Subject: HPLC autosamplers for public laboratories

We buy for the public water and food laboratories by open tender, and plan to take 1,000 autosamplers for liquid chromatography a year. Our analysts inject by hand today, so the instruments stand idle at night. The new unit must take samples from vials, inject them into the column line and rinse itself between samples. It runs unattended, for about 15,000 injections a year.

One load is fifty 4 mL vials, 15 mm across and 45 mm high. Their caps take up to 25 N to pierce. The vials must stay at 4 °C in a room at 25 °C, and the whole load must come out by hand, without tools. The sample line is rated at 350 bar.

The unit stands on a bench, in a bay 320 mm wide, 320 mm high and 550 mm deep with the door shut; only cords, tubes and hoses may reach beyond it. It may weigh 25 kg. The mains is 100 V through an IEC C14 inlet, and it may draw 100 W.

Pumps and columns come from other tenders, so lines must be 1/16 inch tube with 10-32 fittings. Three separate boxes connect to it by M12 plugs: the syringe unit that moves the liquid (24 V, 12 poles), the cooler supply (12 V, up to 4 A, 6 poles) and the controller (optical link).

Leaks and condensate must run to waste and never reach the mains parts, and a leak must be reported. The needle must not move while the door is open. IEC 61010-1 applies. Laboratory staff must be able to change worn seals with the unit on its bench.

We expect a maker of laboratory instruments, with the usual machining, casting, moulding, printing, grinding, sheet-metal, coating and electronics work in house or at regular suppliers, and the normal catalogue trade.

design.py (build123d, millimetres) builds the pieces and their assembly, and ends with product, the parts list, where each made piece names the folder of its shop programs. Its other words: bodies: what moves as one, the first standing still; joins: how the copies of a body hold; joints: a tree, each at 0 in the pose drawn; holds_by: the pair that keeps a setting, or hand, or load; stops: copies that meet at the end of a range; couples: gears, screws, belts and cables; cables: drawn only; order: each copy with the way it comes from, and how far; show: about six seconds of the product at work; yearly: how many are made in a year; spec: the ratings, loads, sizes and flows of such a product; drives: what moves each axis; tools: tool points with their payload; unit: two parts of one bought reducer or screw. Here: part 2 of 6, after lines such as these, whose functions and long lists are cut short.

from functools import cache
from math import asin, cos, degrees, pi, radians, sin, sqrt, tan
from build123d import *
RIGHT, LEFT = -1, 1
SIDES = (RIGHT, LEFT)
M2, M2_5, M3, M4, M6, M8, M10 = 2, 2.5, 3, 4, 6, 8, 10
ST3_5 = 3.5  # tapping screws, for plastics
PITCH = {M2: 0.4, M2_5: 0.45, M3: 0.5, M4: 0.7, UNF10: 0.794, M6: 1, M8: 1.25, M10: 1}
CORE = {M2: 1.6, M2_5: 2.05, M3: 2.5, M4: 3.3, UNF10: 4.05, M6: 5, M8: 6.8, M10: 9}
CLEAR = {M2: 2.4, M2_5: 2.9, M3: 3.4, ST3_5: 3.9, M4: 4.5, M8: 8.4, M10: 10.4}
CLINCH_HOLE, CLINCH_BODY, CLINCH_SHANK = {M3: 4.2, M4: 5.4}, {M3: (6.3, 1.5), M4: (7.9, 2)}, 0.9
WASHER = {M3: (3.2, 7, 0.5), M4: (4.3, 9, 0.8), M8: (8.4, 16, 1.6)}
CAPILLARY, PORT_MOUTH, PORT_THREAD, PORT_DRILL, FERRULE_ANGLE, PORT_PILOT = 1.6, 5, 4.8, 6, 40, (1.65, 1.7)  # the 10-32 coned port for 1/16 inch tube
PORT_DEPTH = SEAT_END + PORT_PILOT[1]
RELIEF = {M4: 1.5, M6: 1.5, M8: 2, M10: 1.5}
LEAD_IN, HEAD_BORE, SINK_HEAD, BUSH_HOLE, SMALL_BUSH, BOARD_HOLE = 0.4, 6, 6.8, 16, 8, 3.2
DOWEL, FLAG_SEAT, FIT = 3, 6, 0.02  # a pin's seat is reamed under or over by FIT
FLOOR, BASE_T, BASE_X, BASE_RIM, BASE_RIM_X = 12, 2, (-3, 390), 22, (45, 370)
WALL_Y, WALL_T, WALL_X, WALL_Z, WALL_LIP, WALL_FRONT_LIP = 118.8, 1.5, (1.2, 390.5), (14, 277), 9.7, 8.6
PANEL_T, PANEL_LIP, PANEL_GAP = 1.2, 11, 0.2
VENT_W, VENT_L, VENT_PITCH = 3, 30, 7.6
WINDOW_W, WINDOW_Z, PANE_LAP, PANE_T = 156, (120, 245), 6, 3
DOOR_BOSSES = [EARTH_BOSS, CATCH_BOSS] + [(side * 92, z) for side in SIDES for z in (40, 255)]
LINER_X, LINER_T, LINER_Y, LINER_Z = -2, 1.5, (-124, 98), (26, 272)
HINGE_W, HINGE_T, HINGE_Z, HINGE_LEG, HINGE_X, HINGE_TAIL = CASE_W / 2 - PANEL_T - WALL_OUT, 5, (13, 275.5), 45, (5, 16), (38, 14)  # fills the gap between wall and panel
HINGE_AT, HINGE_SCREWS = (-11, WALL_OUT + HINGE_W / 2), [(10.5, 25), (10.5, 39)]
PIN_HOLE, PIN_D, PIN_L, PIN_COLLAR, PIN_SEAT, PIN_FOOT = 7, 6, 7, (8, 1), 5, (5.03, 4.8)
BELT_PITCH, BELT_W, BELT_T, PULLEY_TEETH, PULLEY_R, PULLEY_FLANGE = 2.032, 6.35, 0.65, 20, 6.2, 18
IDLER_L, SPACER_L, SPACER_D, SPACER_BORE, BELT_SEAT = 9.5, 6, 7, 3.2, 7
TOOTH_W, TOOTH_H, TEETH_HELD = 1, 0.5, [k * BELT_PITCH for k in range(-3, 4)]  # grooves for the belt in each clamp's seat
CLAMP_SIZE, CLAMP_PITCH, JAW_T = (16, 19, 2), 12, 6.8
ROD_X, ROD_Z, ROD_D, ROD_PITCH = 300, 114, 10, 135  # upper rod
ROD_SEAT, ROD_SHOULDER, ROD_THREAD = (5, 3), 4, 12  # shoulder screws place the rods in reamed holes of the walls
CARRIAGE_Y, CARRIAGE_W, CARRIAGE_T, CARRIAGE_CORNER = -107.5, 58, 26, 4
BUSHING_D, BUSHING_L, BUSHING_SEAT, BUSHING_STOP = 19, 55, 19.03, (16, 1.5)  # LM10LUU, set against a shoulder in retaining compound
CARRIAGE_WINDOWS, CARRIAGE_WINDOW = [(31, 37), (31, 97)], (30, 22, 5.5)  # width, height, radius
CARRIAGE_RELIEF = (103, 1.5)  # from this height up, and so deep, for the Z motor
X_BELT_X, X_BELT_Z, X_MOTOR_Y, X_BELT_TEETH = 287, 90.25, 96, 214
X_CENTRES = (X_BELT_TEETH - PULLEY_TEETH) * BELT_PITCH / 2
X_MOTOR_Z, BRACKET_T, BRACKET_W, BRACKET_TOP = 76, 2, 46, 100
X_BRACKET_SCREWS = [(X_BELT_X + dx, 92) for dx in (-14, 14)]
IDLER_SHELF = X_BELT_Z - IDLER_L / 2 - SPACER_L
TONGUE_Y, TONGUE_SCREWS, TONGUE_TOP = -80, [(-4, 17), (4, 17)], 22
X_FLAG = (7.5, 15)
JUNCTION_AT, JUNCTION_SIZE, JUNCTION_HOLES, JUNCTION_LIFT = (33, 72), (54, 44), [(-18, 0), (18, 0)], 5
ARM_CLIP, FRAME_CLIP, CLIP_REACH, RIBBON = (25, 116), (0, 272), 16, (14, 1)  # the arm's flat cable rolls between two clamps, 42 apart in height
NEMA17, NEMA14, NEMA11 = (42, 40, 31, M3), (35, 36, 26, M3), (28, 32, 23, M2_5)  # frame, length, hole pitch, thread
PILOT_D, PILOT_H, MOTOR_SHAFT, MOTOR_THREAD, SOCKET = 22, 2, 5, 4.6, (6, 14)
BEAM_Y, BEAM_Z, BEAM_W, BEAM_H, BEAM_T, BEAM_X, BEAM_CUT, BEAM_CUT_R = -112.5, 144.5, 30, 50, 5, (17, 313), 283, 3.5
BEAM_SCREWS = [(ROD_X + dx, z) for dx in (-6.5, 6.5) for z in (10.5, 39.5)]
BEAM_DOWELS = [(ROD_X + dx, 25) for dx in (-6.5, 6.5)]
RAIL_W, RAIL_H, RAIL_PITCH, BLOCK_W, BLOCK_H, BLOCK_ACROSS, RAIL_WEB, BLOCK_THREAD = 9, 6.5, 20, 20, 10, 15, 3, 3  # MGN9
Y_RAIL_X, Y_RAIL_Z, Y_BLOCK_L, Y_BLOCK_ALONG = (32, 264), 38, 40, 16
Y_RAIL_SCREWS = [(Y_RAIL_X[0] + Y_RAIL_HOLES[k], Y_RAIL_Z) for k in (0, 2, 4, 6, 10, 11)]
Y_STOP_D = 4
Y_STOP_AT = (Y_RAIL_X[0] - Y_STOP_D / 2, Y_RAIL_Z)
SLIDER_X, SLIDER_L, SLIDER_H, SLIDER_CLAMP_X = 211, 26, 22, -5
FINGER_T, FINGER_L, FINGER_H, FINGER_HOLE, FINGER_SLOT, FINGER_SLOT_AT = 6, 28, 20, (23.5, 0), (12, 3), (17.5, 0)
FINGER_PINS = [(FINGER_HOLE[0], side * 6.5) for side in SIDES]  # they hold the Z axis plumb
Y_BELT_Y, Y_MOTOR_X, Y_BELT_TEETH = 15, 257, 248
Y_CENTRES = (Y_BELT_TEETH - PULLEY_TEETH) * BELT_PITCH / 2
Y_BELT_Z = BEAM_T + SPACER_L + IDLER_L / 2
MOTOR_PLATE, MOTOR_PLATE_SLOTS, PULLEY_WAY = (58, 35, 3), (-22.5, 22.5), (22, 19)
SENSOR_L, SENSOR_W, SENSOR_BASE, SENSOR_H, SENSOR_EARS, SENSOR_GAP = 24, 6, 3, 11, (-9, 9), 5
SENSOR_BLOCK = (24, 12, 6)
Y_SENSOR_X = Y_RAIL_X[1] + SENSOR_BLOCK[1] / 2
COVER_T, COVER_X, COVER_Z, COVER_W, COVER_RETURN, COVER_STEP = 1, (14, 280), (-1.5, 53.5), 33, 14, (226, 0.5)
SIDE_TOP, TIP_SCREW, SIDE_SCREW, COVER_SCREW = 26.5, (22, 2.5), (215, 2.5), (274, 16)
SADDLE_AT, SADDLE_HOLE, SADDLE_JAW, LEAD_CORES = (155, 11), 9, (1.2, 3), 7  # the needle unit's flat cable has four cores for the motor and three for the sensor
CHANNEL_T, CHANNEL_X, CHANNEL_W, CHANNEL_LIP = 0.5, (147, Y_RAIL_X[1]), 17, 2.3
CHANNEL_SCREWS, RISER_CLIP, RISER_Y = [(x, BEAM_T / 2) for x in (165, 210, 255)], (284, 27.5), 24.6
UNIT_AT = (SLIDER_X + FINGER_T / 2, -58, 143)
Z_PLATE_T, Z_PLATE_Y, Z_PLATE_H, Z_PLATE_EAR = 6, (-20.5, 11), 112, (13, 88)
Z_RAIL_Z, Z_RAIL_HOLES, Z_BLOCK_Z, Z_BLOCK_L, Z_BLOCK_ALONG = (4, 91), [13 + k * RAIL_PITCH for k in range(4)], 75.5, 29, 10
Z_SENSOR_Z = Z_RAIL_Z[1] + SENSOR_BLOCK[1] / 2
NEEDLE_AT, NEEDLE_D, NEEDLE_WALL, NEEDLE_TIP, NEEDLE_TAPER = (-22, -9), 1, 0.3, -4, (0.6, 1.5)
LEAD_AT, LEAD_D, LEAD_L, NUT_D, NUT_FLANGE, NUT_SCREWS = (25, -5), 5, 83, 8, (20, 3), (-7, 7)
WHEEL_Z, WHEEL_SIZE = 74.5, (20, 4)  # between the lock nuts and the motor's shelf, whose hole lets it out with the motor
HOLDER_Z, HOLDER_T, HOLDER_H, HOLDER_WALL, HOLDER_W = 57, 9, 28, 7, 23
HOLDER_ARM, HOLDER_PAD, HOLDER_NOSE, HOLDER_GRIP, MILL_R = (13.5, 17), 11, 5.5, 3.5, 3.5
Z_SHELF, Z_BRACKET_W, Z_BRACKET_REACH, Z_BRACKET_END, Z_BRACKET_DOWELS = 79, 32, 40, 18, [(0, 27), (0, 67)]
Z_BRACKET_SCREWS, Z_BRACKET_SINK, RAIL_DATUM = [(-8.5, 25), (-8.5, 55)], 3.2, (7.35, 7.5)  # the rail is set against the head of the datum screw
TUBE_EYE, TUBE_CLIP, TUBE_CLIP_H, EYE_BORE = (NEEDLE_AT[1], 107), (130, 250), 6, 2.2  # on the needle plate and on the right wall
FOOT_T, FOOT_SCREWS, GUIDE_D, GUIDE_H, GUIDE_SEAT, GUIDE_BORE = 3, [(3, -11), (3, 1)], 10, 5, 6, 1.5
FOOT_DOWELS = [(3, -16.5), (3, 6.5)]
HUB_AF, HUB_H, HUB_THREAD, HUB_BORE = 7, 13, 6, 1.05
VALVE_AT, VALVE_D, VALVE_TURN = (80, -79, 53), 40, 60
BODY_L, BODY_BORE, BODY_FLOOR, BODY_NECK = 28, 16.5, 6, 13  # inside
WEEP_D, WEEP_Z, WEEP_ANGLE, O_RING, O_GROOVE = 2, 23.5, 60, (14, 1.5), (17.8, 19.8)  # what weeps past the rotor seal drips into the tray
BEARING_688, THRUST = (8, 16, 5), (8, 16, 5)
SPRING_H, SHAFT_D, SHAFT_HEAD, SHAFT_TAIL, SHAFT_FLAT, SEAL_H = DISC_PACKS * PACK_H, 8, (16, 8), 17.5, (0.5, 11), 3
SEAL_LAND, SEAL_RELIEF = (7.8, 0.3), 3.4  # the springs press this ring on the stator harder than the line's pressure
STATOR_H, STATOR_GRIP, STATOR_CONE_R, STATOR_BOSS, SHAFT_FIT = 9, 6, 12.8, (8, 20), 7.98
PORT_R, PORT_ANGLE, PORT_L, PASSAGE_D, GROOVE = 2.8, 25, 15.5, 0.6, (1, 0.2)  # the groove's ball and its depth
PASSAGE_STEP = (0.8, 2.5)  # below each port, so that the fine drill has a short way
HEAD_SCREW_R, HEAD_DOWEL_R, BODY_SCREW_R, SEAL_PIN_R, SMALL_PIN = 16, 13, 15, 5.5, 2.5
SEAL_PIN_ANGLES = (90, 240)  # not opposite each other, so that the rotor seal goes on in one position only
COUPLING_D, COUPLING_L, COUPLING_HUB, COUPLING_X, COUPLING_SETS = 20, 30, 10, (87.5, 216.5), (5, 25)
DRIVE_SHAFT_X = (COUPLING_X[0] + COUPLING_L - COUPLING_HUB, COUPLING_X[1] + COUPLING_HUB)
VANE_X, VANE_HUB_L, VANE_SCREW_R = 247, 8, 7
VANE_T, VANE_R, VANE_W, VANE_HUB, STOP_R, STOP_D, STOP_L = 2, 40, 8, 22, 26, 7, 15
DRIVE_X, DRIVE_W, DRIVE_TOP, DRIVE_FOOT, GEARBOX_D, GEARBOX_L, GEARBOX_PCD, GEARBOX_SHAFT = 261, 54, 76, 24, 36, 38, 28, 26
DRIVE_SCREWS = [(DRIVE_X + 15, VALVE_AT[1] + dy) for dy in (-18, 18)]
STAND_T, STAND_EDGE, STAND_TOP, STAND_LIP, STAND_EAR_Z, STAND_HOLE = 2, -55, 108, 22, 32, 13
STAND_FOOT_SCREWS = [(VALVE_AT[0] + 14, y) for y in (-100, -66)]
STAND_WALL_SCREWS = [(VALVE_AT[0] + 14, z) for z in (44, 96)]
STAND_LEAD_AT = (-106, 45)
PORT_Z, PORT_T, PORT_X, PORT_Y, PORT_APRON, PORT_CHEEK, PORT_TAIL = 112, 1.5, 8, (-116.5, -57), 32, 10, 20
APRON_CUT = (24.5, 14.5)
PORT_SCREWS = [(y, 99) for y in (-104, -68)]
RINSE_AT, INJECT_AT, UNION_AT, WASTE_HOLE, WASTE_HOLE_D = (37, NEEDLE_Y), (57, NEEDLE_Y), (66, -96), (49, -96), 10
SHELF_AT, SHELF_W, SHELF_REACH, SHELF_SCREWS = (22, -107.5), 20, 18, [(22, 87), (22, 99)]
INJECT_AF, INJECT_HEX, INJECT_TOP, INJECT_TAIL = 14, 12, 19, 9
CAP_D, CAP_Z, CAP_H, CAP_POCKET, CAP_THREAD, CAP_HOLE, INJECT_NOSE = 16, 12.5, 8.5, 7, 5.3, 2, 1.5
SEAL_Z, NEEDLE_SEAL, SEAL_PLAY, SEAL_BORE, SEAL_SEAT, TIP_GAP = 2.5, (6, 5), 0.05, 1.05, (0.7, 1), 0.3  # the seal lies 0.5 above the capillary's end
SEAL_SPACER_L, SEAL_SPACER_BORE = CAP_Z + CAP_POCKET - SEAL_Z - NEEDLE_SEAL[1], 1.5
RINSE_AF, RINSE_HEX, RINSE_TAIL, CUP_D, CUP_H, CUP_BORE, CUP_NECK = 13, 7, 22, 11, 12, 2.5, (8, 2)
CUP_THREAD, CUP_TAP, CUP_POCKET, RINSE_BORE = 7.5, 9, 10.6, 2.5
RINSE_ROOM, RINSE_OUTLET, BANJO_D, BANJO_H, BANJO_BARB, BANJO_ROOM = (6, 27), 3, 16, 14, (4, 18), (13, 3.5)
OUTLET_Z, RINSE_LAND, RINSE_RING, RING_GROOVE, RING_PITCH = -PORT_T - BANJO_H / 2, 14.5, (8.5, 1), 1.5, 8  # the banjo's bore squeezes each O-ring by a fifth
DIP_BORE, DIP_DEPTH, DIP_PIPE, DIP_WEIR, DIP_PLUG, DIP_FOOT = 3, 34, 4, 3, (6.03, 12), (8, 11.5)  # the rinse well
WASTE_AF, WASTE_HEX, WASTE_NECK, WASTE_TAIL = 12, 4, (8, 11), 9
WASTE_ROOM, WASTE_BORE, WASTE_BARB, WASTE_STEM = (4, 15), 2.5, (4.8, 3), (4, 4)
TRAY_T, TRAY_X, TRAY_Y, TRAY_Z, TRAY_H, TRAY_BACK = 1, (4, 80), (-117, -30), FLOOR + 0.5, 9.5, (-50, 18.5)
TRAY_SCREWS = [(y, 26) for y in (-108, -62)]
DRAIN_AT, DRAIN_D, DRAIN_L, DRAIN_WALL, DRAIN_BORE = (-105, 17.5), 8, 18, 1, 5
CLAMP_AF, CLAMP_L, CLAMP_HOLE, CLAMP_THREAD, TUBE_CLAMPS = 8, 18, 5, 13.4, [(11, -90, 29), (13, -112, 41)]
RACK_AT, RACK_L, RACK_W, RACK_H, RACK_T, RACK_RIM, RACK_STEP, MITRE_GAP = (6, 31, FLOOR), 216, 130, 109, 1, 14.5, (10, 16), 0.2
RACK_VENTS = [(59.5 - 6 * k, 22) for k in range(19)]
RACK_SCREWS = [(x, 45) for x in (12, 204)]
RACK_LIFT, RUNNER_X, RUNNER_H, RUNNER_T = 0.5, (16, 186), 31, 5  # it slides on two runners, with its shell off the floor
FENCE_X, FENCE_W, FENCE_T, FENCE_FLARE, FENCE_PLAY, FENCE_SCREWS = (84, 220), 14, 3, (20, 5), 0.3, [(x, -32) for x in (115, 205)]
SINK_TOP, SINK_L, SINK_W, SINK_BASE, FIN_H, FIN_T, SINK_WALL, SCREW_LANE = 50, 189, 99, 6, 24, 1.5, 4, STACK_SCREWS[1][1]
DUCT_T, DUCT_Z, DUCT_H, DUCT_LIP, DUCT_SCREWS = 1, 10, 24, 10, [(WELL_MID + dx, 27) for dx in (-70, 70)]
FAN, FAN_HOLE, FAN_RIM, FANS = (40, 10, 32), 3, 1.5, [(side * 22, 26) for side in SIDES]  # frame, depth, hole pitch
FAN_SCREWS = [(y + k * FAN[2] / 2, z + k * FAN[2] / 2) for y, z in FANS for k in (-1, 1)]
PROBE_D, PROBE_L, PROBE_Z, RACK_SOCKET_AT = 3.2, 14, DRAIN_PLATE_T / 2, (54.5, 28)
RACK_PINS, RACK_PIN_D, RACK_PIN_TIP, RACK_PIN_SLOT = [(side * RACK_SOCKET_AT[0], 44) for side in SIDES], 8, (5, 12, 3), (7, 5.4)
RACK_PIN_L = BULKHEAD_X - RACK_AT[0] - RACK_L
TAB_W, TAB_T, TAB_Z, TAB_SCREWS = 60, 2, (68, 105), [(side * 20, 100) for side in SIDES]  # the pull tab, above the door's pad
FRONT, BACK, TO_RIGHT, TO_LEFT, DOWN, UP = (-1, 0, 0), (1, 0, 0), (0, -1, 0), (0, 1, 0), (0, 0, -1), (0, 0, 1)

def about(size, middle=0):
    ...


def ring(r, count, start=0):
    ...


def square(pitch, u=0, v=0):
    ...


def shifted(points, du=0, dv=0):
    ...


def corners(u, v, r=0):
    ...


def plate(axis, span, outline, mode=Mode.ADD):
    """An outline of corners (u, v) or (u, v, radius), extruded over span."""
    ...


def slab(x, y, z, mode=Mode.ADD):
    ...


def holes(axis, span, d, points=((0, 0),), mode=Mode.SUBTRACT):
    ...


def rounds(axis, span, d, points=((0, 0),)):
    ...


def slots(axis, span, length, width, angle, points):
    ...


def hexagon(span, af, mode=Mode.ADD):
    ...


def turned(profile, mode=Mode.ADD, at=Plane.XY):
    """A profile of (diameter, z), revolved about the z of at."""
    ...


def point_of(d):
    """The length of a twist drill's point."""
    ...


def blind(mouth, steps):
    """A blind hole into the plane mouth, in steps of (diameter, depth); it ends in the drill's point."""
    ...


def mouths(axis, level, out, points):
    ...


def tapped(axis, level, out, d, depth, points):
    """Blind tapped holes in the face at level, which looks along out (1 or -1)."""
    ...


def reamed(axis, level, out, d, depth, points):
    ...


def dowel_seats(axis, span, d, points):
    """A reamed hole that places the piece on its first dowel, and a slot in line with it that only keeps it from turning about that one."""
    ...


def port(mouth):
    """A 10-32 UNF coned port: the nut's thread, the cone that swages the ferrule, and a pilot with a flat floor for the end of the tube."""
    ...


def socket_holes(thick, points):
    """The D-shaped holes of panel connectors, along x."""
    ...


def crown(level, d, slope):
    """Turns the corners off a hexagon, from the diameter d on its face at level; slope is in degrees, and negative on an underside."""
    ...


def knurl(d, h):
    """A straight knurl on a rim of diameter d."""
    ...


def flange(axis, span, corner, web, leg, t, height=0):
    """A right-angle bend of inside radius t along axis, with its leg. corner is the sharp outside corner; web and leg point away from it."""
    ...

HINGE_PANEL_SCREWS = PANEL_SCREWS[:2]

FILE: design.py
def make_window():
    with BuildPart() as part:
        plate("x", (0, PANE_T), corners(about(WINDOW_W + 2 * PANE_LAP), (WINDOW_Z[0] - PANE_LAP, WINDOW_Z[1] + PANE_LAP), 4))
    return part.part


def make_door_liner():  # earthed screen, and armature for the magnet catch
    thick = (0, LINER_T)
    with BuildPart() as part:
        plate("x", thick, corners(LINER_Y, LINER_Z, 3))
        plate("x", thick, corners(about(WINDOW_W), WINDOW_Z, 4), Mode.SUBTRACT)
        holes("x", thick, CLEAR[ST3_5], DOOR_BOSSES)
    return part.part


def make_hinge():
    """Lies between the left wall and its panel, and is screwed to both."""
    half, (x0, x1), (tail, tail_h), nose = HINGE_W / 2, HINGE_X, HINGE_TAIL, HINGE_AT[0]
    with BuildPart() as part:
        plate("y", (-half, half), [(nose, 0), (tail, 0, 1), (tail, tail_h, 1), (x1, tail_h, 3), (x1, HINGE_LEG, 1), (x0, HINGE_LEG, 1), (x0, HINGE_T, 3), (nose, HINGE_T)])
        rounds("z", (0, HINGE_T), HINGE_W, [(nose, 0)])
        holes("y", (-half, half), M3, HINGE_SCREWS)
        holes("y", (-half, half), M4, shifted(HINGE_PANEL_SCREWS[:1], 0, -HINGE_Z[0]))
        holes("z", (0, HINGE_T), PIN_SEAT, [(nose, 0)])
    return part.part


def make_hinge_pin():
    (collar_d, collar_h), (foot, foot_l), c = PIN_COLLAR, PIN_FOOT, 0.3
    top = collar_h + PIN_L
    with BuildPart() as part:
        turned([(0, -foot_l), (foot - 2 * c, -foot_l), (foot, c - foot_l), (foot, 0), (collar_d, 0), (collar_d, collar_h), (PIN_D, collar_h), (PIN_D, top - c), (PIN_D - 2 * c, top), (0, top)])
    return part.part


def make_x_rod():
    """Shafting comes ground, with an induction-hardened skin and a core that can be tapped."""
    with BuildPart() as part:
        turned([(0, -WALL_Y), (ROD_D - 1, -WALL_Y), (ROD_D, 0.5 - WALL_Y), (ROD_D, WALL_Y - 0.5), (ROD_D - 1, WALL_Y), (0, WALL_Y)])
        for end in SIDES:
            mouth = mouths("z", end * WALL_Y, end, [(0, 0)])[0]
            blind(mouth, [ROD_SEAT, (ROD_SEAT[0] - 0.2, ROD_SEAT[1] + 0.6), (M4, ROD_THREAD), (CORE[M4], ROD_THREAD + 3 * PITCH[M4])])
            turned([(0, 0), (ROD_SEAT[0] + 2 * LEAD_IN, 0), (0, -ROD_SEAT[0] / 2 - LEAD_IN)], Mode.SUBTRACT, mouth)
    return part.part


def make_carriage():
    half, c, floor = CARRIAGE_T / 2, CARRIAGE_CORNER, CARRIAGE_W - BUSHING_STOP[1]
    (width, height, r), (relief_z, relief) = CARRIAGE_WINDOW, CARRIAGE_RELIEF
    on_side = lambda points: shifted(points, -ROD_X, BEAM_Z - ROD_Z)
    with BuildPart() as part:
        plate("x", (-half, half), corners((0, CARRIAGE_W), (-half, ROD_PITCH + half), c))
        for y, z in CARRIAGE_WINDOWS:
            plate("x", (-half, half), corners(about(width, y), about(height, z), r), Mode.SUBTRACT)
        slab((-half, relief - half), (0, CARRIAGE_W), (relief_z, ROD_PITCH + half), Mode.SUBTRACT)
        for rod in (0, ROD_PITCH):
            turned([(0, 0), (BUSHING_SEAT + 2 * LEAD_IN, 0), (BUSHING_SEAT, LEAD_IN), (BUSHING_SEAT, floor), (0, floor)], Mode.SUBTRACT, Plane((0, 0, rod), z_dir=TO_LEFT))
            holes("y", (floor, CARRIAGE_W), BUSHING_STOP[0], [(0, rod)])
        tapped("y", 0, -1, M4, 9, on_side(BEAM_SCREWS))
        reamed("y", 0, -1, DOWEL - FIT, 7, on_side(BEAM_DOWELS))
        tapped("x", -half, -1, M3, 7, shifted(TONGUE_SCREWS, TONGUE_Y - CARRIAGE_Y))
        tapped("x", half, 1, M3, 7, shifted(JUNCTION_HOLES, *JUNCTION_AT) + [ARM_CLIP])
        reamed("x", half, 1, DOWEL - FIT, 8, [X_FLAG])
    return part.part


def make_belt_tongue():
    """Hangs from the carriage into the loop of the X belt. Its origin is level with the belt."""
    lift = ROD_Z - X_BELT_Z
    with BuildPart() as part:
        plate("x", (-JAW_T, 0), corners(about(CLAMP_SIZE[0]), (-CLAMP_SIZE[1] / 2, lift + TONGUE_TOP), 1))
        slab((-JAW_T, -PULLEY_R), about(CLAMP_SIZE[0]), about(BELT_SEAT), Mode.SUBTRACT)
        slots("x", (-JAW_T, TOOTH_H - PULLEY_R), BELT_SEAT, TOOTH_W, 90, [(y, 0) for y in TEETH_HELD])
        holes("x", (-JAW_T, 0), M3, [(0, z) for z in about(CLAMP_PITCH)])
        holes("x", (-JAW_T, 0), CLEAR[M3], shifted(TONGUE_SCREWS, 0, lift))
    return part.part


def make_belt_clamp():
    thick = (0, CLAMP_SIZE[2])
    with BuildPart() as part:
        plate("z", thick, corners(about(CLAMP_SIZE[0]), about(CLAMP_SIZE[1]), 1))
        holes("z", thick, CLEAR[M3], [(0, y) for y in about(CLAMP_PITCH)])
    return part.part


def motor_holes(thick, motor, u=0, v=0):
    holes("z", thick, PILOT_D + 0.3, [(u, v)])
    holes("z", thick, CLEAR[motor[3]], square(motor[2], u, v))


def wall_shelf(side, under, reach):
    """A shelf with its leg up against a wall."""
    t = BRACKET_T
    plate("z", (0, t), [(-BRACKET_W / 2, -side * 2 * t), (BRACKET_W / 2, -side * 2 * t), (BRACKET_W / 2, -side * reach, 3), (-BRACKET_W / 2, -side * reach, 3)])
    flange("x", about(BRACKET_W), (0, 0), (-side, 0), (0, 1), t, BRACKET_TOP - under)
    holes("y", (0, -side * t), CLINCH_HOLE[M4], shifted(X_BRACKET_SCREWS, -X_BELT_X, -under))


def make_x_motor_bracket():
    with BuildPart() as part:
        wall_shelf(LEFT, X_MOTOR_Z, WALL_Y - X_MOTOR_Y + NEMA17[0] / 2)
        motor_holes((0, BRACKET_T), NEMA17, 0, X_MOTOR_Y - WALL_Y)
    return part.part


def make_idler_bracket():
    """The slot sets the tension of the X belt."""
    axle = WALL_Y + X_MOTOR_Y - X_CENTRES
    with BuildPart() as part:
        wall_shelf(RIGHT, IDLER_SHELF - BRACKET_T, axle + 9)
        slots("z", (0, BRACKET_T), 9, CLEAR[M3], 90, [(0, axle)])
    return part.part


def make_idler_spacer():
    with BuildPart() as part:
        turned([(SPACER_BORE, 0), (SPACER_D, 0), (SPACER_D, SPACER_L - 1), (SPACER_D - 2, SPACER_L), (SPACER_BORE, SPACER_L)])
    return part.part



def make_beam():
    thick = (0, BEAM_T)
    with BuildPart() as part:
        plate("x", BEAM_X, [(0, 0), (BEAM_W, 0), (BEAM_W, BEAM_T), (BEAM_T, BEAM_T), (BEAM_T, BEAM_H), (0, BEAM_H)])
        plate("z", thick, [(BEAM_CUT, BEAM_W + 1), (BEAM_CUT, BEAM_T, BEAM_CUT_R), (BEAM_X[1] + 1, BEAM_T), (BEAM_X[1] + 1, BEAM_W + 1)], Mode.SUBTRACT)
        slots("z", thick, *PULLEY_WAY, 0, [(Y_MOTOR_X, Y_BELT_Y)])
        holes("z", thick, M3, [(Y_MOTOR_X + dx, Y_BELT_Y) for dx in (*MOTOR_PLATE_SLOTS, -Y_CENTRES)])
        holes("y", thick, M3, Y_RAIL_SCREWS + [COVER_SCREW, RISER_CLIP] + [(Y_SENSOR_X, Y_RAIL_Z + ear) for ear in SENSOR_EARS])
        holes("y", thick, CLEAR[M4], BEAM_SCREWS)
        holes("y", thick, DOWEL + FIT, BEAM_DOWELS)
        holes("y", thick, Y_STOP_D - FIT, [Y_STOP_AT])
        tapped("y", 0, -1, M3, 6, [TIP_SCREW])
        tapped("y", BEAM_W, 1, M3, 6, [TIP_SCREW, SIDE_SCREW])
        tapped("z", BEAM_H, 1, M2, 5, CHANNEL_SCREWS)
    return part.part


def make_lead_channel():
    """Carries the needle unit's flat cable over the slider's track."""
    t = CHANNEL_T
    with BuildPart() as part:
        slab(CHANNEL_X, (0, CHANNEL_W - 2 * t), (0, t))
        flange("x", CHANNEL_X, (CHANNEL_W, 0), (-1, 0), (0, 1), t, CHANNEL_LIP)
        holes("z", (0, t), CLEAR[M2], CHANNEL_SCREWS)
    return part.part


def make_y_motor_plate():
    """The slots set the tension of the Y belt."""
    length, width, t = MOTOR_PLATE
    with BuildPart() as part:
        plate("z", (0, t), corners(about(length), about(width), 3))
        holes("z", (0, t), PILOT_D + 0.3)
        slots("z", (0, t), 6, CLEAR[M3], 0, [(dx, 0) for dx in MOTOR_PLATE_SLOTS])
        with Locations(*[(x, y, t) for x, y in square(NEMA14[2])]):
            CounterSinkHole(CLEAR[M3] / 2, SINK_HEAD / 2, counter_sink_angle=90)
    return part.part


def make_slider():
    """Sits on the block of the Y rail, grips the belt, and reaches out through the cover's slot."""
    half, high, belt = SLIDER_L / 2, SLIDER_H / 2, Y_BELT_Z - Y_RAIL_Z
    heel, low = SLIDER_CLAMP_X + CLAMP_SIZE[0] / 2, belt - CLAMP_SIZE[1] / 2
    with BuildPart() as part:
        plate("y", (0, JAW_T), [(-half, high, 1), (half, high, 1), (half, -high, 1), (heel, -high, MILL_R), (heel, low, 1), (-half, low, 1)])
        slab((-half, heel), (PULLEY_R, JAW_T), about(BELT_SEAT, belt), Mode.SUBTRACT)
        slots("y", (PULLEY_R - TOOTH_H, JAW_T), BELT_SEAT, TOOTH_W, 90, [(SLIDER_CLAMP_X + x, belt) for x in TEETH_HELD])
        slab(about(FINGER_T), (JAW_T, FINGER_L), about(FINGER_H))
        holes("y", (0, JAW_T), CLEAR[M3], [(x, z) for x in about(Y_BLOCK_ALONG) for z in about(BLOCK_ACROSS)])
        holes("y", (0, JAW_T), M3, [(SLIDER_CLAMP_X, z) for z in about(CLAMP_PITCH, belt)])
        slots("x", about(FINGER_T), *FINGER_SLOT, 90, [FINGER_SLOT_AT])
        holes("x", about(FINGER_T), CLEAR[M4], [FINGER_HOLE])
        holes("x", about(FINGER_T), DOWEL + FIT, FINGER_PINS)
        reamed("x", half, 1, DOWEL - FIT, FLAG_SEAT, [(JAW_T / 2, 0)])
    return part.part


def make_sensor_block():
    """Lifts a home sensor to its flag, and ends the travel of the rail's block."""
    length, width, high = SENSOR_BLOCK
    with BuildPart() as part:
        slab(about(length), about(width), (0, high))
        holes("z", (0, high), CLEAR[M3], [(ear, 0) for ear in SENSOR_EARS])
    return part.part


def make_arm_cover():
    """The bend reliefs at its tip stay open"""
    t, (x0, x1), (z0, z1), left = COVER_T, COVER_X, COVER_Z, COVER_W - COVER_T
    step_x, step_z = COVER_STEP
    with BuildPart() as part:
        plate("z", (z1 - t, z1), [(x0 + 2 * t, t), (x1, t), (x1, left), (x0 + 2 * t + 2, left), (x0 + 2 * t, left - 2 * t)])
        flange("x", (x0 + 2 * t + PANEL_GAP, x1), (-t, z1), (1, 0), (0, -1), t)
        plate("y", (-t, 0), [(x0 + t + PANEL_GAP, z1 - 2 * t), (x1, z1 - 2 * t), (x1, step_z), (step_x, step_z), (step_x, z0), (x0 + t + PANEL_GAP, z0)])
        flange("y", (t + PANEL_GAP, left - 2 * t - PANEL_GAP), (x0, z1), (1, 0), (0, -1), t)
        slab((x0, x0 + t), (-t, left - 2 * t), (z0, z1 - 2 * t))
        flange("z", (z0, z1 - 2 * t - PANEL_GAP), (x0, left), (0, -1), (1, 0), t, COVER_RETURN)
        holes("y", (-t, left), CLEAR[M3], [TIP_SCREW])
        holes("y", (-t, 0), CLEAR[M3], [COVER_SCREW])
        plate("z", (z1 - t, z1), corners(about(SADDLE_HOLE, SADDLE_AT[0]), about(SADDLE_HOLE, SADDLE_AT[1]), 0.5), Mode.SUBTRACT)
    return part.part


def make_arm_side():
    """Closes the arm below the slot."""
    step_x, step_z = COVER_STEP
    with BuildPart() as part:
        plate("y", (0, COVER_T), [(BEAM_X[0], COVER_Z[0]), (step_x, COVER_Z[0]), (step_x, step_z), (COVER_X[1], step_z), (COVER_X[1], SIDE_TOP), (BEAM_X[0], SIDE_TOP)])
        holes("y", (0, COVER_T), CLEAR[M3], [TIP_SCREW, SIDE_SCREW])
    return part.part


# Z axis

BLOCK_TOP_Y, Y_RAIL_LEVEL = BEAM_Y + BEAM_T + BLOCK_H, BEAM_Z + Y_RAIL_Z
FINGER_SCREW, *FINGER_DOWELS = shifted([FINGER_HOLE] + FINGER_PINS, BLOCK_TOP_Y - UNIT_AT[1], Y_RAIL_LEVEL - UNIT_AT[2])
Z_BLOCK_SCREWS = [(y, z) for y in about(BLOCK_ACROSS) for z in about(Z_BLOCK_ALONG, Z_BLOCK_Z)]

def make_needle_plate():
    (y0, y1), (ear_y, ear_z), thick = Z_PLATE_Y, Z_PLATE_EAR, (0, Z_PLATE_T)
    with BuildPart() as part:
        plate("x", thick, [(y0, 0), (y1, 0), (y1, ear_z - 6, 6), (ear_y, ear_z, 6), (ear_y, Z_PLATE_H, 2), (y0, Z_PLATE_H, 2)])
        holes("x", thick, M3, [(0, Z_RAIL_Z[0] + z) for z in Z_RAIL_HOLES] + [RAIL_DATUM, TUBE_EYE] + [(ear, Z_SENSOR_Z) for ear in SENSOR_EARS])
        holes("x", thick, M4, [FINGER_SCREW])
        holes("x", thick, DOWEL - FIT, FINGER_DOWELS + Z_BRACKET_DOWELS)
        holes("x", thick, CLEAR[M3], Z_BRACKET_SCREWS)
        holes("x", (0, Z_BRACKET_SINK), HEAD_BORE, Z_BRACKET_SCREWS)
        tapped("z", 0, -1, M3, 7, FOOT_SCREWS)
        reamed("z", 0, -1, SMALL_PIN - FIT, 3.5, FOOT_DOWELS)
    return part.part


def make_needle_holder():
    """Rides on the block of the Z rail, and reaches round the plate to the lead nut behind it."""
    back, front, r = -BLOCK_H, -BLOCK_H - HOLDER_WALL, MILL_R
    (nx, ny), (lx, ly), (arm_in, arm_out) = NEEDLE_AT, LEAD_AT, HOLDER_ARM
    nose, pad = about(2 * HOLDER_NOSE, ny), about(2 * HOLDER_PAD, lx)
    with BuildPart() as part:
        plate("z", (0, HOLDER_T), [
            (back, nose[0], 1), (back, arm_in, r), (pad[0], arm_in, r), (pad[0], ly - HOLDER_PAD, 5), (pad[1], ly - HOLDER_PAD, 5), (pad[1], arm_out, 8),
            (front, arm_out, 3), (front, nose[1], r), (nx - HOLDER_NOSE - 1, nose[1], 2.5), (nx - HOLDER_NOSE - 1, nose[0], 2.5)])
        slab((front, back), about(HOLDER_W), (HOLDER_T, HOLDER_H))
        holes("z", (0, HOLDER_T), M4, [NEEDLE_AT])
        holes("z", (0, HOLDER_T), NUT_D + 0.2, [LEAD_AT])
        holes("z", (0, HOLDER_T), CLEAR[M3], [(lx, ly + dy) for dy in NUT_SCREWS])
        holes("x", (front, back), CLEAR[M3], shifted(Z_BLOCK_SCREWS, 0, -HOLDER_Z))
        holes("x", (front, back - HOLDER_GRIP), HEAD_BORE, shifted(Z_BLOCK_SCREWS, 0, -HOLDER_Z))
        reamed("z", HOLDER_H, 1, DOWEL - FIT, FLAG_SEAT, [(back - HOLDER_WALL / 2, 0)])
    return part.part


def make_z_motor_bracket():  # its long leg is dowelled behind the rail, so that the lead screw runs true to it
    t, width, reach = BRACKET_T, about(Z_BRACKET_W, LEAD_AT[1]), Z_BRACKET_REACH - Z_PLATE_T
    with BuildPart() as part:
        plate("z", (0, t), [(2 * t, width[0]), (reach, width[0], 3), (reach, width[1], 3), (2 * t, width[1])])
        flange("y", width, (0, t), (1, 0), (0, -1), t, Z_SHELF + t - Z_BRACKET_END)
        motor_holes((0, t), NEMA11, LEAD_AT[0] - Z_PLATE_T, LEAD_AT[1])
        for d, points in ((CLINCH_HOLE[M3], Z_BRACKET_SCREWS), (CLEAR[M4], [FINGER_SCREW])):
            holes("x", (0, t), d, shifted(points, 0, -Z_SHELF))
        dowel_seats("x", (0, t), DOWEL, shifted(Z_BRACKET_DOWELS[::-1], 0, -Z_SHELF))
    return part.part


def make_needle_wheel():
    """Raises the needle by hand in a power cut. Retaining compound holds it on the lead screw."""
    (d, h), bore = WHEEL_SIZE, LEAD_D + FIT
    with BuildPart() as part:
        turned([(bore, 0), (d - 1, 0), (d, 0.5), (d, h - 0.5), (d - 1, h), (bore, h)])
        knurl(d, h)
    return part.part


def make_stripper_foot():
    """Guides the needle, strips the vial off it, and ends its stroke."""
    (y0, y1), (nx, ny), thick, r = Z_PLATE_Y, NEEDLE_AT, (-FOOT_T, 0), GUIDE_D / 2 + 1.5
    with BuildPart() as part:
        plate("z", thick, [(Z_PLATE_T + 1, y0 + 1, 1), (Z_PLATE_T + 1, y1, 1), (-BLOCK_H - 5, y1, 2), (-BLOCK_H - 5, ny + r, 2), (nx - r, ny + r, 5), (nx - r, ny - r, 5), (-BLOCK_H, ny - r, 2), (-4, y0 + 1, 2)])
        holes("z", thick, CLEAR[M3], FOOT_SCREWS)
        dowel_seats("z", thick, SMALL_PIN, FOOT_DOWELS)
        holes("z", thick, GUIDE_SEAT, [NEEDLE_AT])
    return part.part


def make_needle_guide():
    seat = GUIDE_SEAT + 0.05
    with BuildPart() as part:
        turned([(GUIDE_BORE, -GUIDE_H), (GUIDE_D - 1, -GUIDE_H), (GUIDE_D, 0.5 - GUIDE_H), (GUIDE_D, 0), (seat, 0), (seat, FOOT_T - LEAD_IN), (seat - 2 * LEAD_IN, FOOT_T),
                (GUIDE_BORE + 2, FOOT_T), (GUIDE_BORE, FOOT_T - 1)])
    return part.part


def threaded_end(d, root, tip):
    """Points of (diameter, z) from a shoulder at root to the end at tip: relief, thread and chamfer."""
    way, pitch = (1 if tip > root else -1), PITCH[d]
    neck, relief = round(d - 1.4 * pitch, 1), root + way * RELIEF[d]
    return [(neck, root), (neck, relief), (d, relief), (d, tip - way * (d - neck) / 2), (neck, tip)]


def make_needle_hub():
    with BuildPart() as part:
        hexagon((0, HUB_H), HUB_AF)
        turned([(0, 0), *threaded_end(M4, 0, -HUB_THREAD), (0, -HUB_THREAD)])
        port(Plane.XY.offset(HUB_H))
        holes("z", (-HUB_THREAD, HUB_H), HUB_BORE)
    return part.part


NEEDLE_L = HOLDER_Z + HOLDER_T + HUB_H - PORT_DEPTH - NEEDLE_TIP


def make_needle():
    """Drawn tube, ground to a centred taper that wedges into the seat of the needle seal."""
    bore, (tip, taper) = NEEDLE_D - 2 * NEEDLE_WALL, NEEDLE_TAPER
    with BuildPart() as part:
        turned([(bore, 0), (tip, 0), (NEEDLE_D, taper), (NEEDLE_D, NEEDLE_L), (bore, NEEDLE_L)])
    return part.part


# Injection valve

def make_valve_body():
    seat_d, seat_l = BEARING_688[1:]
    with BuildPart() as part:
        turned([(seat_d + 2 * LEAD_IN, 0), (VALVE_D - 1, 0), (VALVE_D, 0.5), (VALVE_D, BODY_L - 0.5), (VALVE_D - 1, BODY_L), (BODY_BORE + 2 * LEAD_IN, BODY_L), (BODY_BORE, BODY_L - LEAD_IN),
                (BODY_BORE, BODY_FLOOR), (BODY_NECK, BODY_FLOOR), (BODY_NECK, seat_l), (seat_d, seat_l), (seat_d, LEAD_IN)])
        tapped("z", BODY_L, 1, M3, 8, ring(HEAD_SCREW_R, 6, 30))
        reamed("z", BODY_L, 1, SMALL_PIN - FIT, 4, ring(HEAD_DOWEL_R, 2))
        tapped("z", 0, -1, M4, 8, ring(BODY_SCREW_R, 3))
        turned([(0, 0), (WEEP_D, 0), (WEEP_D, -VALVE_D / 2), (0, -VALVE_D / 2)], Mode.SUBTRACT, weep_mouth())
    return part.part


def weep_mouth():
    """Low on the valve body, between two of the stator's screws."""
    x, y = ring(VALVE_D / 2, 1, WEEP_ANGLE)[0]
    return Plane((x, y, WEEP_Z), z_dir=(x, y, 0))


def valve_ports():
    """The six mouths of the stator, each square to its cone."""
    lean = radians(PORT_ANGLE)
    ways = [Vector(x * sin(lean), y * sin(lean), cos(lean)) for x, y in ring(1, 6)]
    return [Plane(Vector(x, y, 0) + way * PORT_L, z_dir=way) for (x, y), way in zip(ring(PORT_R, 6), ways)]


def stator_cone(r):
    """The height of the stator's cone at a radius."""
    return PORT_L / cos(radians(PORT_ANGLE)) - (r - PORT_R) * tan(radians(PORT_ANGLE))


def make_stator():
    boss_d, boss_h = STATOR_BOSS
    with BuildPart() as part:
        turned([(0, 0), (VALVE_D - 1, 0), (VALVE_D, 0.5), (VALVE_D, STATOR_H - 0.5), (VALVE_D - 1, STATOR_H), (2 * STATOR_CONE_R, STATOR_H), (2 * STATOR_CONE_R, stator_cone(STATOR_CONE_R)),
                (boss_d, stator_cone(boss_d / 2)), (boss_d, boss_h - 0.3), (boss_d - 0.6, boss_h), (0, boss_h)])
        for mouth in valve_ports():
            port(mouth.offset(0.2))
            blind(mouth.offset(0.2 - PORT_DEPTH), [PASSAGE_STEP])
            turned([(0, 0), (PASSAGE_D, 0), (PASSAGE_D, -PORT_L - 1), (0, -PORT_L - 1)], Mode.SUBTRACT, mouth)
        holes("z", (0, STATOR_H), CLEAR[M3], ring(HEAD_SCREW_R, 6, 30))
        holes("z", (STATOR_GRIP, STATOR_H), HEAD_BORE, ring(HEAD_SCREW_R, 6, 30))
        reamed("z", 0, -1, SMALL_PIN + FIT, 4, ring(HEAD_DOWEL_R, 2))
    return part.part


SEAL_PINS = [ring(SEAL_PIN_R, 1, angle)[0] for angle in SEAL_PIN_ANGLES]


def make_rotor_seal():
    """Three round grooves in its lapped land join the ports in pairs. It has no filler that could score the stator."""
    (ball, depth), (land_d, land_h) = GROOVE, SEAL_LAND
    centre = SEAL_H - depth + ball / 2
    with BuildPart() as part:
        turned([(0, 0), (SHAFT_HEAD[0], 0), (SHAFT_HEAD[0], SEAL_H - land_h), (land_d, SEAL_H - land_h), (land_d, SEAL_H), (SEAL_RELIEF, SEAL_H), (SEAL_RELIEF, SEAL_H - land_h), (0, SEAL_H - land_h)])
        holes("z", (0, SEAL_H), SMALL_PIN + 0.1, SEAL_PINS)
        for start in range(0, 360, 2 * VALVE_TURN):
            with BuildSketch(Plane.XZ.rotated((0, 0, start))) as groove:
                with Locations((PORT_R, centre)):
                    Circle(ball / 2)
            revolve(groove.sketch, Axis.Z, VALVE_TURN, mode=Mode.SUBTRACT)
        with Locations((0, 0, centre)), PolarLocations(PORT_R, 6):
            Sphere(ball / 2, mode=Mode.SUBTRACT)
    return part.part


def shaft_flat(d, span):
    """The flat that a set screw bears on; it looks along +x."""
    slab((d / 2 - SHAFT_FLAT[0], d), about(d), span, Mode.SUBTRACT)


def make_valve_shaft():
    (head_d, head_h), top = SHAFT_HEAD, BODY_L - SEAL_H
    with BuildPart() as part:
        turned([(0, -SHAFT_TAIL), (SHAFT_D - 1, -SHAFT_TAIL), (SHAFT_FIT, 0.5 - SHAFT_TAIL), (SHAFT_FIT, top - head_h), (head_d, top - head_h), (head_d, top), (0, top)])
        turned([(d, z) for z, way in zip(O_GROOVE, (1, -1)) for d in (O_RING[0], head_d)[::way]], Mode.SUBTRACT)
        shaft_flat(SHAFT_D, (-SHAFT_TAIL, SHAFT_FLAT[1] - SHAFT_TAIL))
        reamed("z", top, 1, SMALL_PIN - FIT, 3.5, SEAL_PINS)
    return part.part


def make_drive_shaft():
    length = DRIVE_SHAFT_X[1] - DRIVE_SHAFT_X[0]
    with BuildPart() as part:
        rounds("z", (0, length), SHAFT_FIT)
        chamfer(part.edges().filter_by(GeomType.CIRCLE), 0.5)
        shaft_flat(SHAFT_D, (0, SHAFT_FLAT[1]))
        shaft_flat(SHAFT_D, (length - SHAFT_FLAT[1], length))
    return part.part


def make_vane_hub():
    """A set screw holds it on the flat of the gearbox's shaft."""
    length = VANE_HUB_L
    with BuildPart() as part:
        turned([(SHAFT_D, 0), (COUPLING_D - 1, 0), (COUPLING_D, 0.5), (COUPLING_D, length - 0.5), (COUPLING_D - 1, length), (SHAFT_D + 2 * LEAD_IN, length), (SHAFT_D, length - LEAD_IN)])
        holes("x", (0, COUPLING_D / 2), M4, [(0, length / 2)])
        holes("z", (0, length), WASHER[M3][0], ring(VANE_SCREW_R, 2, 90))
    return part.part


def make_vane():
    """Shuts one photosensor at load and the other at inject, and meets a stop post at each."""
    thick = (0, VANE_T)
    with BuildPart() as part:
        rounds("z", thick, VANE_HUB)
        plate("z", thick, [(0, -VANE_W / 2), (0, VANE_W / 2), (-VANE_R, VANE_W / 2, 3), (-VANE_R, -VANE_W / 2, 3)])
        holes("z", thick, SHAFT_D + 0.3)
        holes("z", thick, M3, ring(VANE_SCREW_R, 2, 90))
    return part.part


STOP_ANGLE = VALVE_TURN / 2 + degrees(asin((VANE_W + STOP_D) / 2 / STOP_R))
STOP_POSTS = [(side * STOP_R * sin(radians(STOP_ANGLE)), -STOP_R * cos(radians(STOP_ANGLE))) for side in SIDES]


def make_drive_bracket():
    t, width, axis = BRACKET_T, about(DRIVE_W), VALVE_AT[2] - FLOOR
    with BuildPart() as part:
        plate("x", (0, t), [(width[0], 2 * t), (width[1], 2 * t), (width[1], DRIVE_TOP - FLOOR, 4), (width[0], DRIVE_TOP - FLOOR, 4)])
        flange("y", width, (0, 0), (0, 1), (1, 0), t, DRIVE_FOOT)
        holes("x", (0, t), PILOT_D + 0.3, [(0, axis)])
        holes("x", (0, t), CLEAR[M3], shifted(ring(GEARBOX_PCD / 2, 4, 45), 0, axis))
        holes("x", (0, t), CLEAR[M4], shifted(STOP_POSTS, 0, axis))
        holes("z", (0, t), CLINCH_HOLE[M4], shifted(DRIVE_SCREWS, -DRIVE_X, -VALVE_AT[1]))
    return part.part


VALVE_FRAME = Plane(VALVE_AT, x_dir=TO_LEFT, z_dir=FRONT)
BODY_SCREWS = [tuple(VALVE_FRAME.from_local_coords(point))[1:] for point in ring(BODY_SCREW_R, 3)]


def make_valve_stand():
    t, thick, wall = STAND_T, (0, STAND_T), 2 * STAND_T - WALL_Y
    with BuildPart() as part:
        slab(thick, (wall, STAND_EDGE), (FLOOR + 2 * t, STAND_TOP))
        flange("y", (wall + 1, STAND_EDGE), (0, FLOOR), (0, 1), (1, 0), t, STAND_LIP)
        flange("z", (STAND_EAR_Z, STAND_TOP), (0, -WALL_Y), (0, 1), (1, 0), t, STAND_LIP)
        holes("x", thick, STAND_HOLE, [VALVE_AT[1:]])
        holes("x", thick, CLEAR[M4], BODY_SCREWS)
        holes("x", thick, CLEAR[M3], PORT_SCREWS)
        holes("x", thick, CLINCH_HOLE[M3], TRAY_SCREWS)
        holes("x", thick, SMALL_BUSH, [STAND_LEAD_AT])
        holes("z", (FLOOR, FLOOR + t), CLINCH_HOLE[M4], shifted(STAND_FOOT_SCREWS, -VALVE_AT[0]))
        holes("y", (-WALL_Y, t - WALL_Y), CLINCH_HOLE[M4], shifted(STAND_WALL_SCREWS, -VALVE_AT[0]))
    return part.part


# Ports and drip tray

def make_port_bracket():
    t, (y0, y1), x0, x1, thick = PORT_T, PORT_Y, PORT_X, VALVE_AT[0], (-PORT_T, 0)
    with BuildPart() as part:
        slab((x0 + 2 * t, x1 - 2 * t), PORT_Y, thick)
        flange("y", (y0, y1 - PANEL_GAP), (x0, 0), (1, 0), (0, -1), t)
        plate("x", (x0, x0 + t), [(y0, -2 * t), (y1 - PANEL_GAP, -2 * t), (y1 - PANEL_GAP, APRON_CUT[1] - PORT_APRON), (y1 - APRON_CUT[0], -PORT_APRON), (y0, -PORT_APRON)])
        flange("y", (y0 + 2, y1 - PANEL_GAP), (x1, 0), (-1, 0), (0, -1), t, PORT_TAIL)
        flange("x", (x0 + 2 * t + PANEL_GAP, x1 - 2 * t - PANEL_GAP), (y1 + 2 * t, 0), (-1, 0), (0, -1), t, PORT_CHEEK)
        holes("z", thick, CLEAR[M10], [INJECT_AT, RINSE_AT])
        holes("z", thick, CLEAR[M8], [UNION_AT])
        holes("z", thick, WASTE_HOLE_D, [WASTE_HOLE])
        holes("z", thick, CLEAR[M4], [SHELF_AT])
        holes("x", (x1 - t, x1), CLINCH_HOLE[M3], shifted(PORT_SCREWS, 0, -PORT_Z))
    return part.part


def make_port_shelf():
    """Carries the front of the port bracket on the right wall."""
    t, top = BRACKET_T, PORT_Z - PORT_T
    with BuildPart() as part:
        slab(about(SHELF_W), (2 * t, SHELF_REACH), (-t, 0))
        flange("x", about(SHELF_W), (0, 0), (1, 0), (0, -1), t, top - SHELF_SCREWS[0][1] + 6)
        holes("z", (-t, 0), CLINCH_HOLE[M4], [(0, SHELF_AT[1] + WALL_Y)])
        holes("y", (0, t), CLINCH_HOLE[M4], shifted(SHELF_SCREWS, -SHELF_AT[0], -top))
    return part.part


def make_injection_port():
    """The needle seals at the bottom of its bore: 0.3 uL lie between the tip and the capillary, and the flow sweeps them."""
    with BuildPart() as part:
        hexagon((0, INJECT_HEX), INJECT_AF)
        crown(INJECT_HEX, INJECT_AF - 1, 30)
        turned([(0, 0), *threaded_end(M10, 0, -INJECT_TAIL), (0, -INJECT_TAIL)])
        upper = threaded_end(M10, INJECT_HEX, INJECT_TOP - INJECT_NOSE)
        turned([(0, INJECT_HEX), *upper, (upper[-1][0], INJECT_TOP), (0, INJECT_TOP)])
        holes("z", (SEAL_Z, INJECT_TOP), NEEDLE_SEAL[0])
        port(Plane((0, 0, -INJECT_TAIL), z_dir=DOWN))
        holes("z", (-INJECT_TAIL, SEAL_Z), PASSAGE_D)
    return part.part


def make_needle_seal():
    """The needle's taper wedges into its seat."""
    d, h, (seat_d, seat_l) = NEEDLE_SEAL[0] - SEAL_PLAY, NEEDLE_SEAL[1], SEAL_SEAT
    shoulder = seat_l + point_of(SEAL_BORE) - point_of(seat_d)
    with BuildPart() as part:
        turned([(seat_d, 0), (d, 0), (d, h), (SEAL_BORE + 1, h), (SEAL_BORE, h - 0.5), (SEAL_BORE, shoulder), (seat_d, seat_l)])
    return part.part


def make_seal_spacer():
    """Through it the cap presses the needle seal on the port's floor, and takes up its wear."""
    d, h, bore = NEEDLE_SEAL[0] - SEAL_PLAY, SEAL_SPACER_L, SEAL_SPACER_BORE
    with BuildPart() as part:
        turned([(bore, 0), (d, 0), (d, h), (bore + 1, h), (bore, h - 0.5)])
    return part.part


def make_port_cap():
    """Its rim has a straight knurl."""
    with BuildPart() as part:
        turned([(M10, 0), (CAP_D - 1, 0), (CAP_D, 0.5), (CAP_D, CAP_H - 0.5), (CAP_D - 1, CAP_H), (CAP_HOLE + 2, CAP_H), (CAP_HOLE, CAP_H - 1), (CAP_HOLE, CAP_POCKET),
                (CORE[M10], CAP_POCKET), (CORE[M10], CAP_THREAD), (M10, CAP_THREAD)])
        knurl(CAP_D, CAP_H)
    return part.part


def make_rinse_port():
    """What overflows the rinse well runs down round it, and leaves by a cross hole into the banjo, between two O-rings on a plain land; the thread below stays dry."""
    (room_d, room_l), top, tail = RINSE_ROOM, RINSE_HEX + CUP_THREAD, Plane((0, 0, -RINSE_TAIL), z_dir=DOWN)
    with BuildPart() as part:
        hexagon((0, RINSE_HEX), RINSE_AF)
        crown(RINSE_HEX, CUP_D - 1, 35)
        turned([(0, 0), (M10, 0), (M10, -RINSE_LAND), *threaded_end(M10, -RINSE_LAND, -RINSE_TAIL), (0, -RINSE_TAIL)])
        for z in about(RING_PITCH, OUTLET_Z):
            turned(corners((RINSE_RING[0], M10), about(RING_GROOVE, z)), Mode.SUBTRACT)
        turned([(0, RINSE_HEX), *threaded_end(M6, RINSE_HEX, top), (0, top)])
        blind(tail, [(room_d, DIP_PLUG[1] + 1), (room_d - 0.2, room_l)])
        turned([(0, 0), (room_d + 2 * LEAD_IN, 0), (0, -room_d / 2 - LEAD_IN)], Mode.SUBTRACT, tail)
        holes("z", (0, top), RINSE_BORE)
        holes("x", (0, M10), RINSE_OUTLET, [(0, OUTLET_Z)])
    return part.part


def make_rinse_well():
    """Closed below: the needle fills it with solvent, and stands in it as deep as in a vial. Its origin is that of the rinse port"""
    (plug_d, plug_l), (foot_d, foot_l), shoulder = DIP_PLUG, DIP_FOOT, -RINSE_TAIL
    with BuildPart() as part:
        turned([(0, shoulder - foot_l), (foot_d, shoulder - foot_l), (foot_d, shoulder), (plug_d, shoulder), (plug_d, shoulder + plug_l - LEAD_IN), (plug_d - 2 * LEAD_IN, shoulder + plug_l),
                (DIP_PIPE, shoulder + plug_l), (DIP_PIPE, DIP_WEIR), (0, DIP_WEIR)])
        blind(Plane.XY.offset(DIP_WEIR), [(DIP_BORE, DIP_DEPTH)])
    return part.part


def make_rinse_cup():
    neck_d, neck_h = CUP_NECK
    with BuildPart() as part:
        turned([(M6, 0), (neck_d, 0), (neck_d, neck_h), (CUP_D - 1, neck_h), (CUP_D, neck_h + 0.5), (CUP_D, CUP_H - 1), (CUP_D - 2, CUP_H), (CUP_BORE + 2, CUP_H), (CUP_BORE, CUP_H - 1),
                (CUP_BORE, CUP_POCKET), (CORE[M6], CUP_POCKET), (CORE[M6], CUP_TAP), (M6, CUP_TAP)])
    return part.part


def make_waste_union():
    """An open cup with a hose barb. The waste capillary hangs free in it and ends level with the needle's seat, so that nothing siphons the injection port."""
    (neck_d, top), (barb_d, barb_l), (stem_d, stem_l) = WASTE_NECK, WASTE_BARB, WASTE_STEM
    shoulder = -WASTE_TAIL - stem_l
    with BuildPart() as part:
        hexagon((0, WASTE_HEX), WASTE_AF)
        crown(WASTE_HEX, WASTE_AF - 0.5, 30)
        turned([(0, top), (neck_d - 1, top), (neck_d, top - 0.5), (neck_d, 0), *threaded_end(M8, 0, -WASTE_TAIL), (stem_d, -WASTE_TAIL), (stem_d, shoulder), (barb_d, shoulder),
                (barb_d - 1, shoulder - barb_l), (0, shoulder - barb_l)])
        blind(Plane.XY.offset(top), [WASTE_ROOM])
        holes("z", (shoulder - barb_l, top), WASTE_BORE)
    return part.part


def make_drip_tray():
    """A channel; its front and back are welded on, tight all along their seams."""
    t, x = TRAY_T, (TRAY_X[0] + TRAY_T, TRAY_X[1] - TRAY_T)
    with BuildPart() as part:
        slab(x, (TRAY_Y[0] + 2 * t, TRAY_Y[1] - 2 * t), (0, t))
        for edge, inward in zip(TRAY_Y, (1, -1)):
            flange("x", x, (edge, 0), (inward, 0), (0, 1), t, TRAY_H)
    return part.part


def tray_end(top):
    plate("x", (0, TRAY_T), [(TRAY_Y[0], 0, 2 * TRAY_T), (TRAY_Y[1], 0, 2 * TRAY_T), (TRAY_Y[1], TRAY_H), *top])


def make_tray_front():
    with BuildPart() as part:
        tray_end([(TRAY_Y[0], TRAY_H)])
        holes("x", (0, TRAY_T), DRAIN_BORE, shifted([DRAIN_AT], 0, -TRAY_Z))
    return part.part


def make_tray_back():
    edge, high = TRAY_BACK
    with BuildPart() as part:
        tray_end([(edge, TRAY_H), (edge, high), (TRAY_Y[0], high)])
        holes("x", (0, TRAY_T), CLEAR[M3], shifted(TRAY_SCREWS, 0, -TRAY_Z))
    return part.part


def make_drain_tube():
    """Two of these, mitred at the origin, make the drain's elbow."""
    with BuildPart() as part:
        rounds("z", (-DRAIN_D / 2, DRAIN_L), DRAIN_D)
        holes("z", (-DRAIN_D / 2, DRAIN_L), DRAIN_D - 2 * DRAIN_WALL)
        plate("y", about(2 * DRAIN_D), [(-DRAIN_D, -DRAIN_D), (DRAIN_D, DRAIN_D), (DRAIN_D, -DRAIN_D)], Mode.SUBTRACT)
    return part.part


def make_tube_clamp():
    """A set screw from behind holds it on its capillary."""
    with BuildPart() as part:
        hexagon((0, CLAMP_L), CLAMP_AF)
        crown(CLAMP_L, CLAMP_AF - 0.5, 30)
        crown(0, CLAMP_AF - 0.5, -30)
        tapped("z", CLAMP_L, 1, M4, CLAMP_THREAD, [(0, 0)])
        holes("y", about(CLAMP_AF), CAPILLARY + 0.1, [(0, CLAMP_HOLE)])
    return part.part


# Cooled rack

def rack_half(end, side, low):
    """An end wall and a side wall, each with its mitred rim. end: 0 in front, 1 behind; low: the side wall's lower edge."""
    t, x, inward, top = RACK_T, end * RACK_L, 1 - 2 * end, RACK_H - 2 * RACK_T
    y, far, tangent = side * RACK_W / 2, RACK_L - x, 2 * RACK_T + MITRE_GAP
    slab((x, x + inward * t), (y - side * 2 * t, -y), (RACK_LIFT, top))
    flange("z", (low, top - MITRE_GAP), (x, y), (0, -side), (inward, 0), t)
    slab((x + inward * 2 * t, far - inward * (t + MITRE_GAP)), (y, y - side * t), (low, top))
    rim, slant = (RACK_H - t, RACK_H), RACK_RIM + MITRE_GAP
    flange("y", about(RACK_W - 2 * tangent), (x, RACK_H), (0, -1), (inward, 0), t)
    plate("z", rim, [(x + inward * 2 * t, s * (RACK_W / 2 - tangent)) for s in SIDES] + [(x + inward * RACK_RIM, s * (RACK_W / 2 - slant)) for s in SIDES[::-1]])
    flange("x", (tangent, RACK_L - tangent), (y, RACK_H), (0, -1), (-side, 0), t)
    plate("z", rim, [(tangent, y - side * 2 * t), (RACK_L - tangent, y - side * 2 * t), (RACK_L - slant, y - side * RACK_RIM), (slant, y - side * RACK_RIM)])
    holes("y", (y, y - side * t), CLEAR[M3], RACK_SCREWS)
    slab((x, x + inward * t), (-RACK_W / 2, RACK_STEP[0] - RACK_W / 2), (0, RACK_STEP[1]), Mode.SUBTRACT)  # clears the drip tray
    return x, x + inward * t


def make_rack_front():
    with BuildPart() as part:
        thick = rack_half(0, LEFT, RACK_LIFT)
        slots("x", thick, VENT_L, VENT_W, 90, RACK_VENTS)
        holes("x", thick, CLINCH_HOLE[M3], TAB_SCREWS)
    return part.part


def make_pull_tab():
    """Hangs flat behind the door, and bends up to be gripped."""
    thick = (-TAB_T, 0)
    with BuildPart() as part:
        plate("x", thick, corners(about(TAB_W), TAB_Z, 4))
        holes("x", thick, CLEAR[M3], TAB_SCREWS)
    return part.part


def make_rack_back():
    with BuildPart() as part:
        thick = rack_half(1, RIGHT, RACK_STEP[1])
        holes("x", thick, FAN[0] - 2 * FAN_RIM, FANS)
        holes("x", thick, CLEAR[ST3_5], FAN_SCREWS)
        slots("x", thick, *RACK_PIN_SLOT, 90, RACK_PINS)
        socket_holes(thick, [RACK_SOCKET_AT])
    return part.part


def make_rack_pin():
    """Two of these on the bulkhead place the rack sideways, stop it, and lead its socket onto the plug."""
    (tip_d, _, cone), top = RACK_PIN_TIP, RACK_PIN_L + RACK_PIN_TIP[1]
    with BuildPart() as part:
        turned([(0, 0), (RACK_PIN_D, 0), (RACK_PIN_D, RACK_PIN_L), (tip_d, RACK_PIN_L), (tip_d, top - cone), (tip_d - cone, top), (0, top)])
        tapped("z", 0, -1, M4, 6, [(0, 0)])
    return part.part


def make_runner():
    """Its ends are raised, so that it rides over the base's edge"""
    (x0, x1), thick = RUNNER_X, (0, RUNNER_T)
    with BuildPart() as part:
        plate("y", thick, [(x0, 2), (x0 + 6, 0), (x1 - 6, 0), (x1, 2), (x1, RUNNER_H), (x0, RUNNER_H)])
        holes("y", thick, CLEAR[M3], DUCT_SCREWS)
    return part.part


RUNNER_Y = SINK_W / 2 + DUCT_T

def make_rack_fence():
    """Guides the right runner, opposite the guide strip, from its flared nose to the pins"""
    (x0, x1), (flare_l, flare_w), edge = FENCE_X, FENCE_FLARE, RACK_AT[1] - RUNNER_Y - RUNNER_T - FENCE_PLAY
    with BuildPart() as part:
        plate("z", (0, FENCE_T), [(x0, edge - FENCE_W, 1), (x1, edge - FENCE_W, 1), (x1, edge, 1), (x0 + flare_l, edge, 10), (x0, edge - flare_w, 1)])
        holes("z", (0, FENCE_T), CLEAR[M3], FENCE_SCREWS)
    return part.part
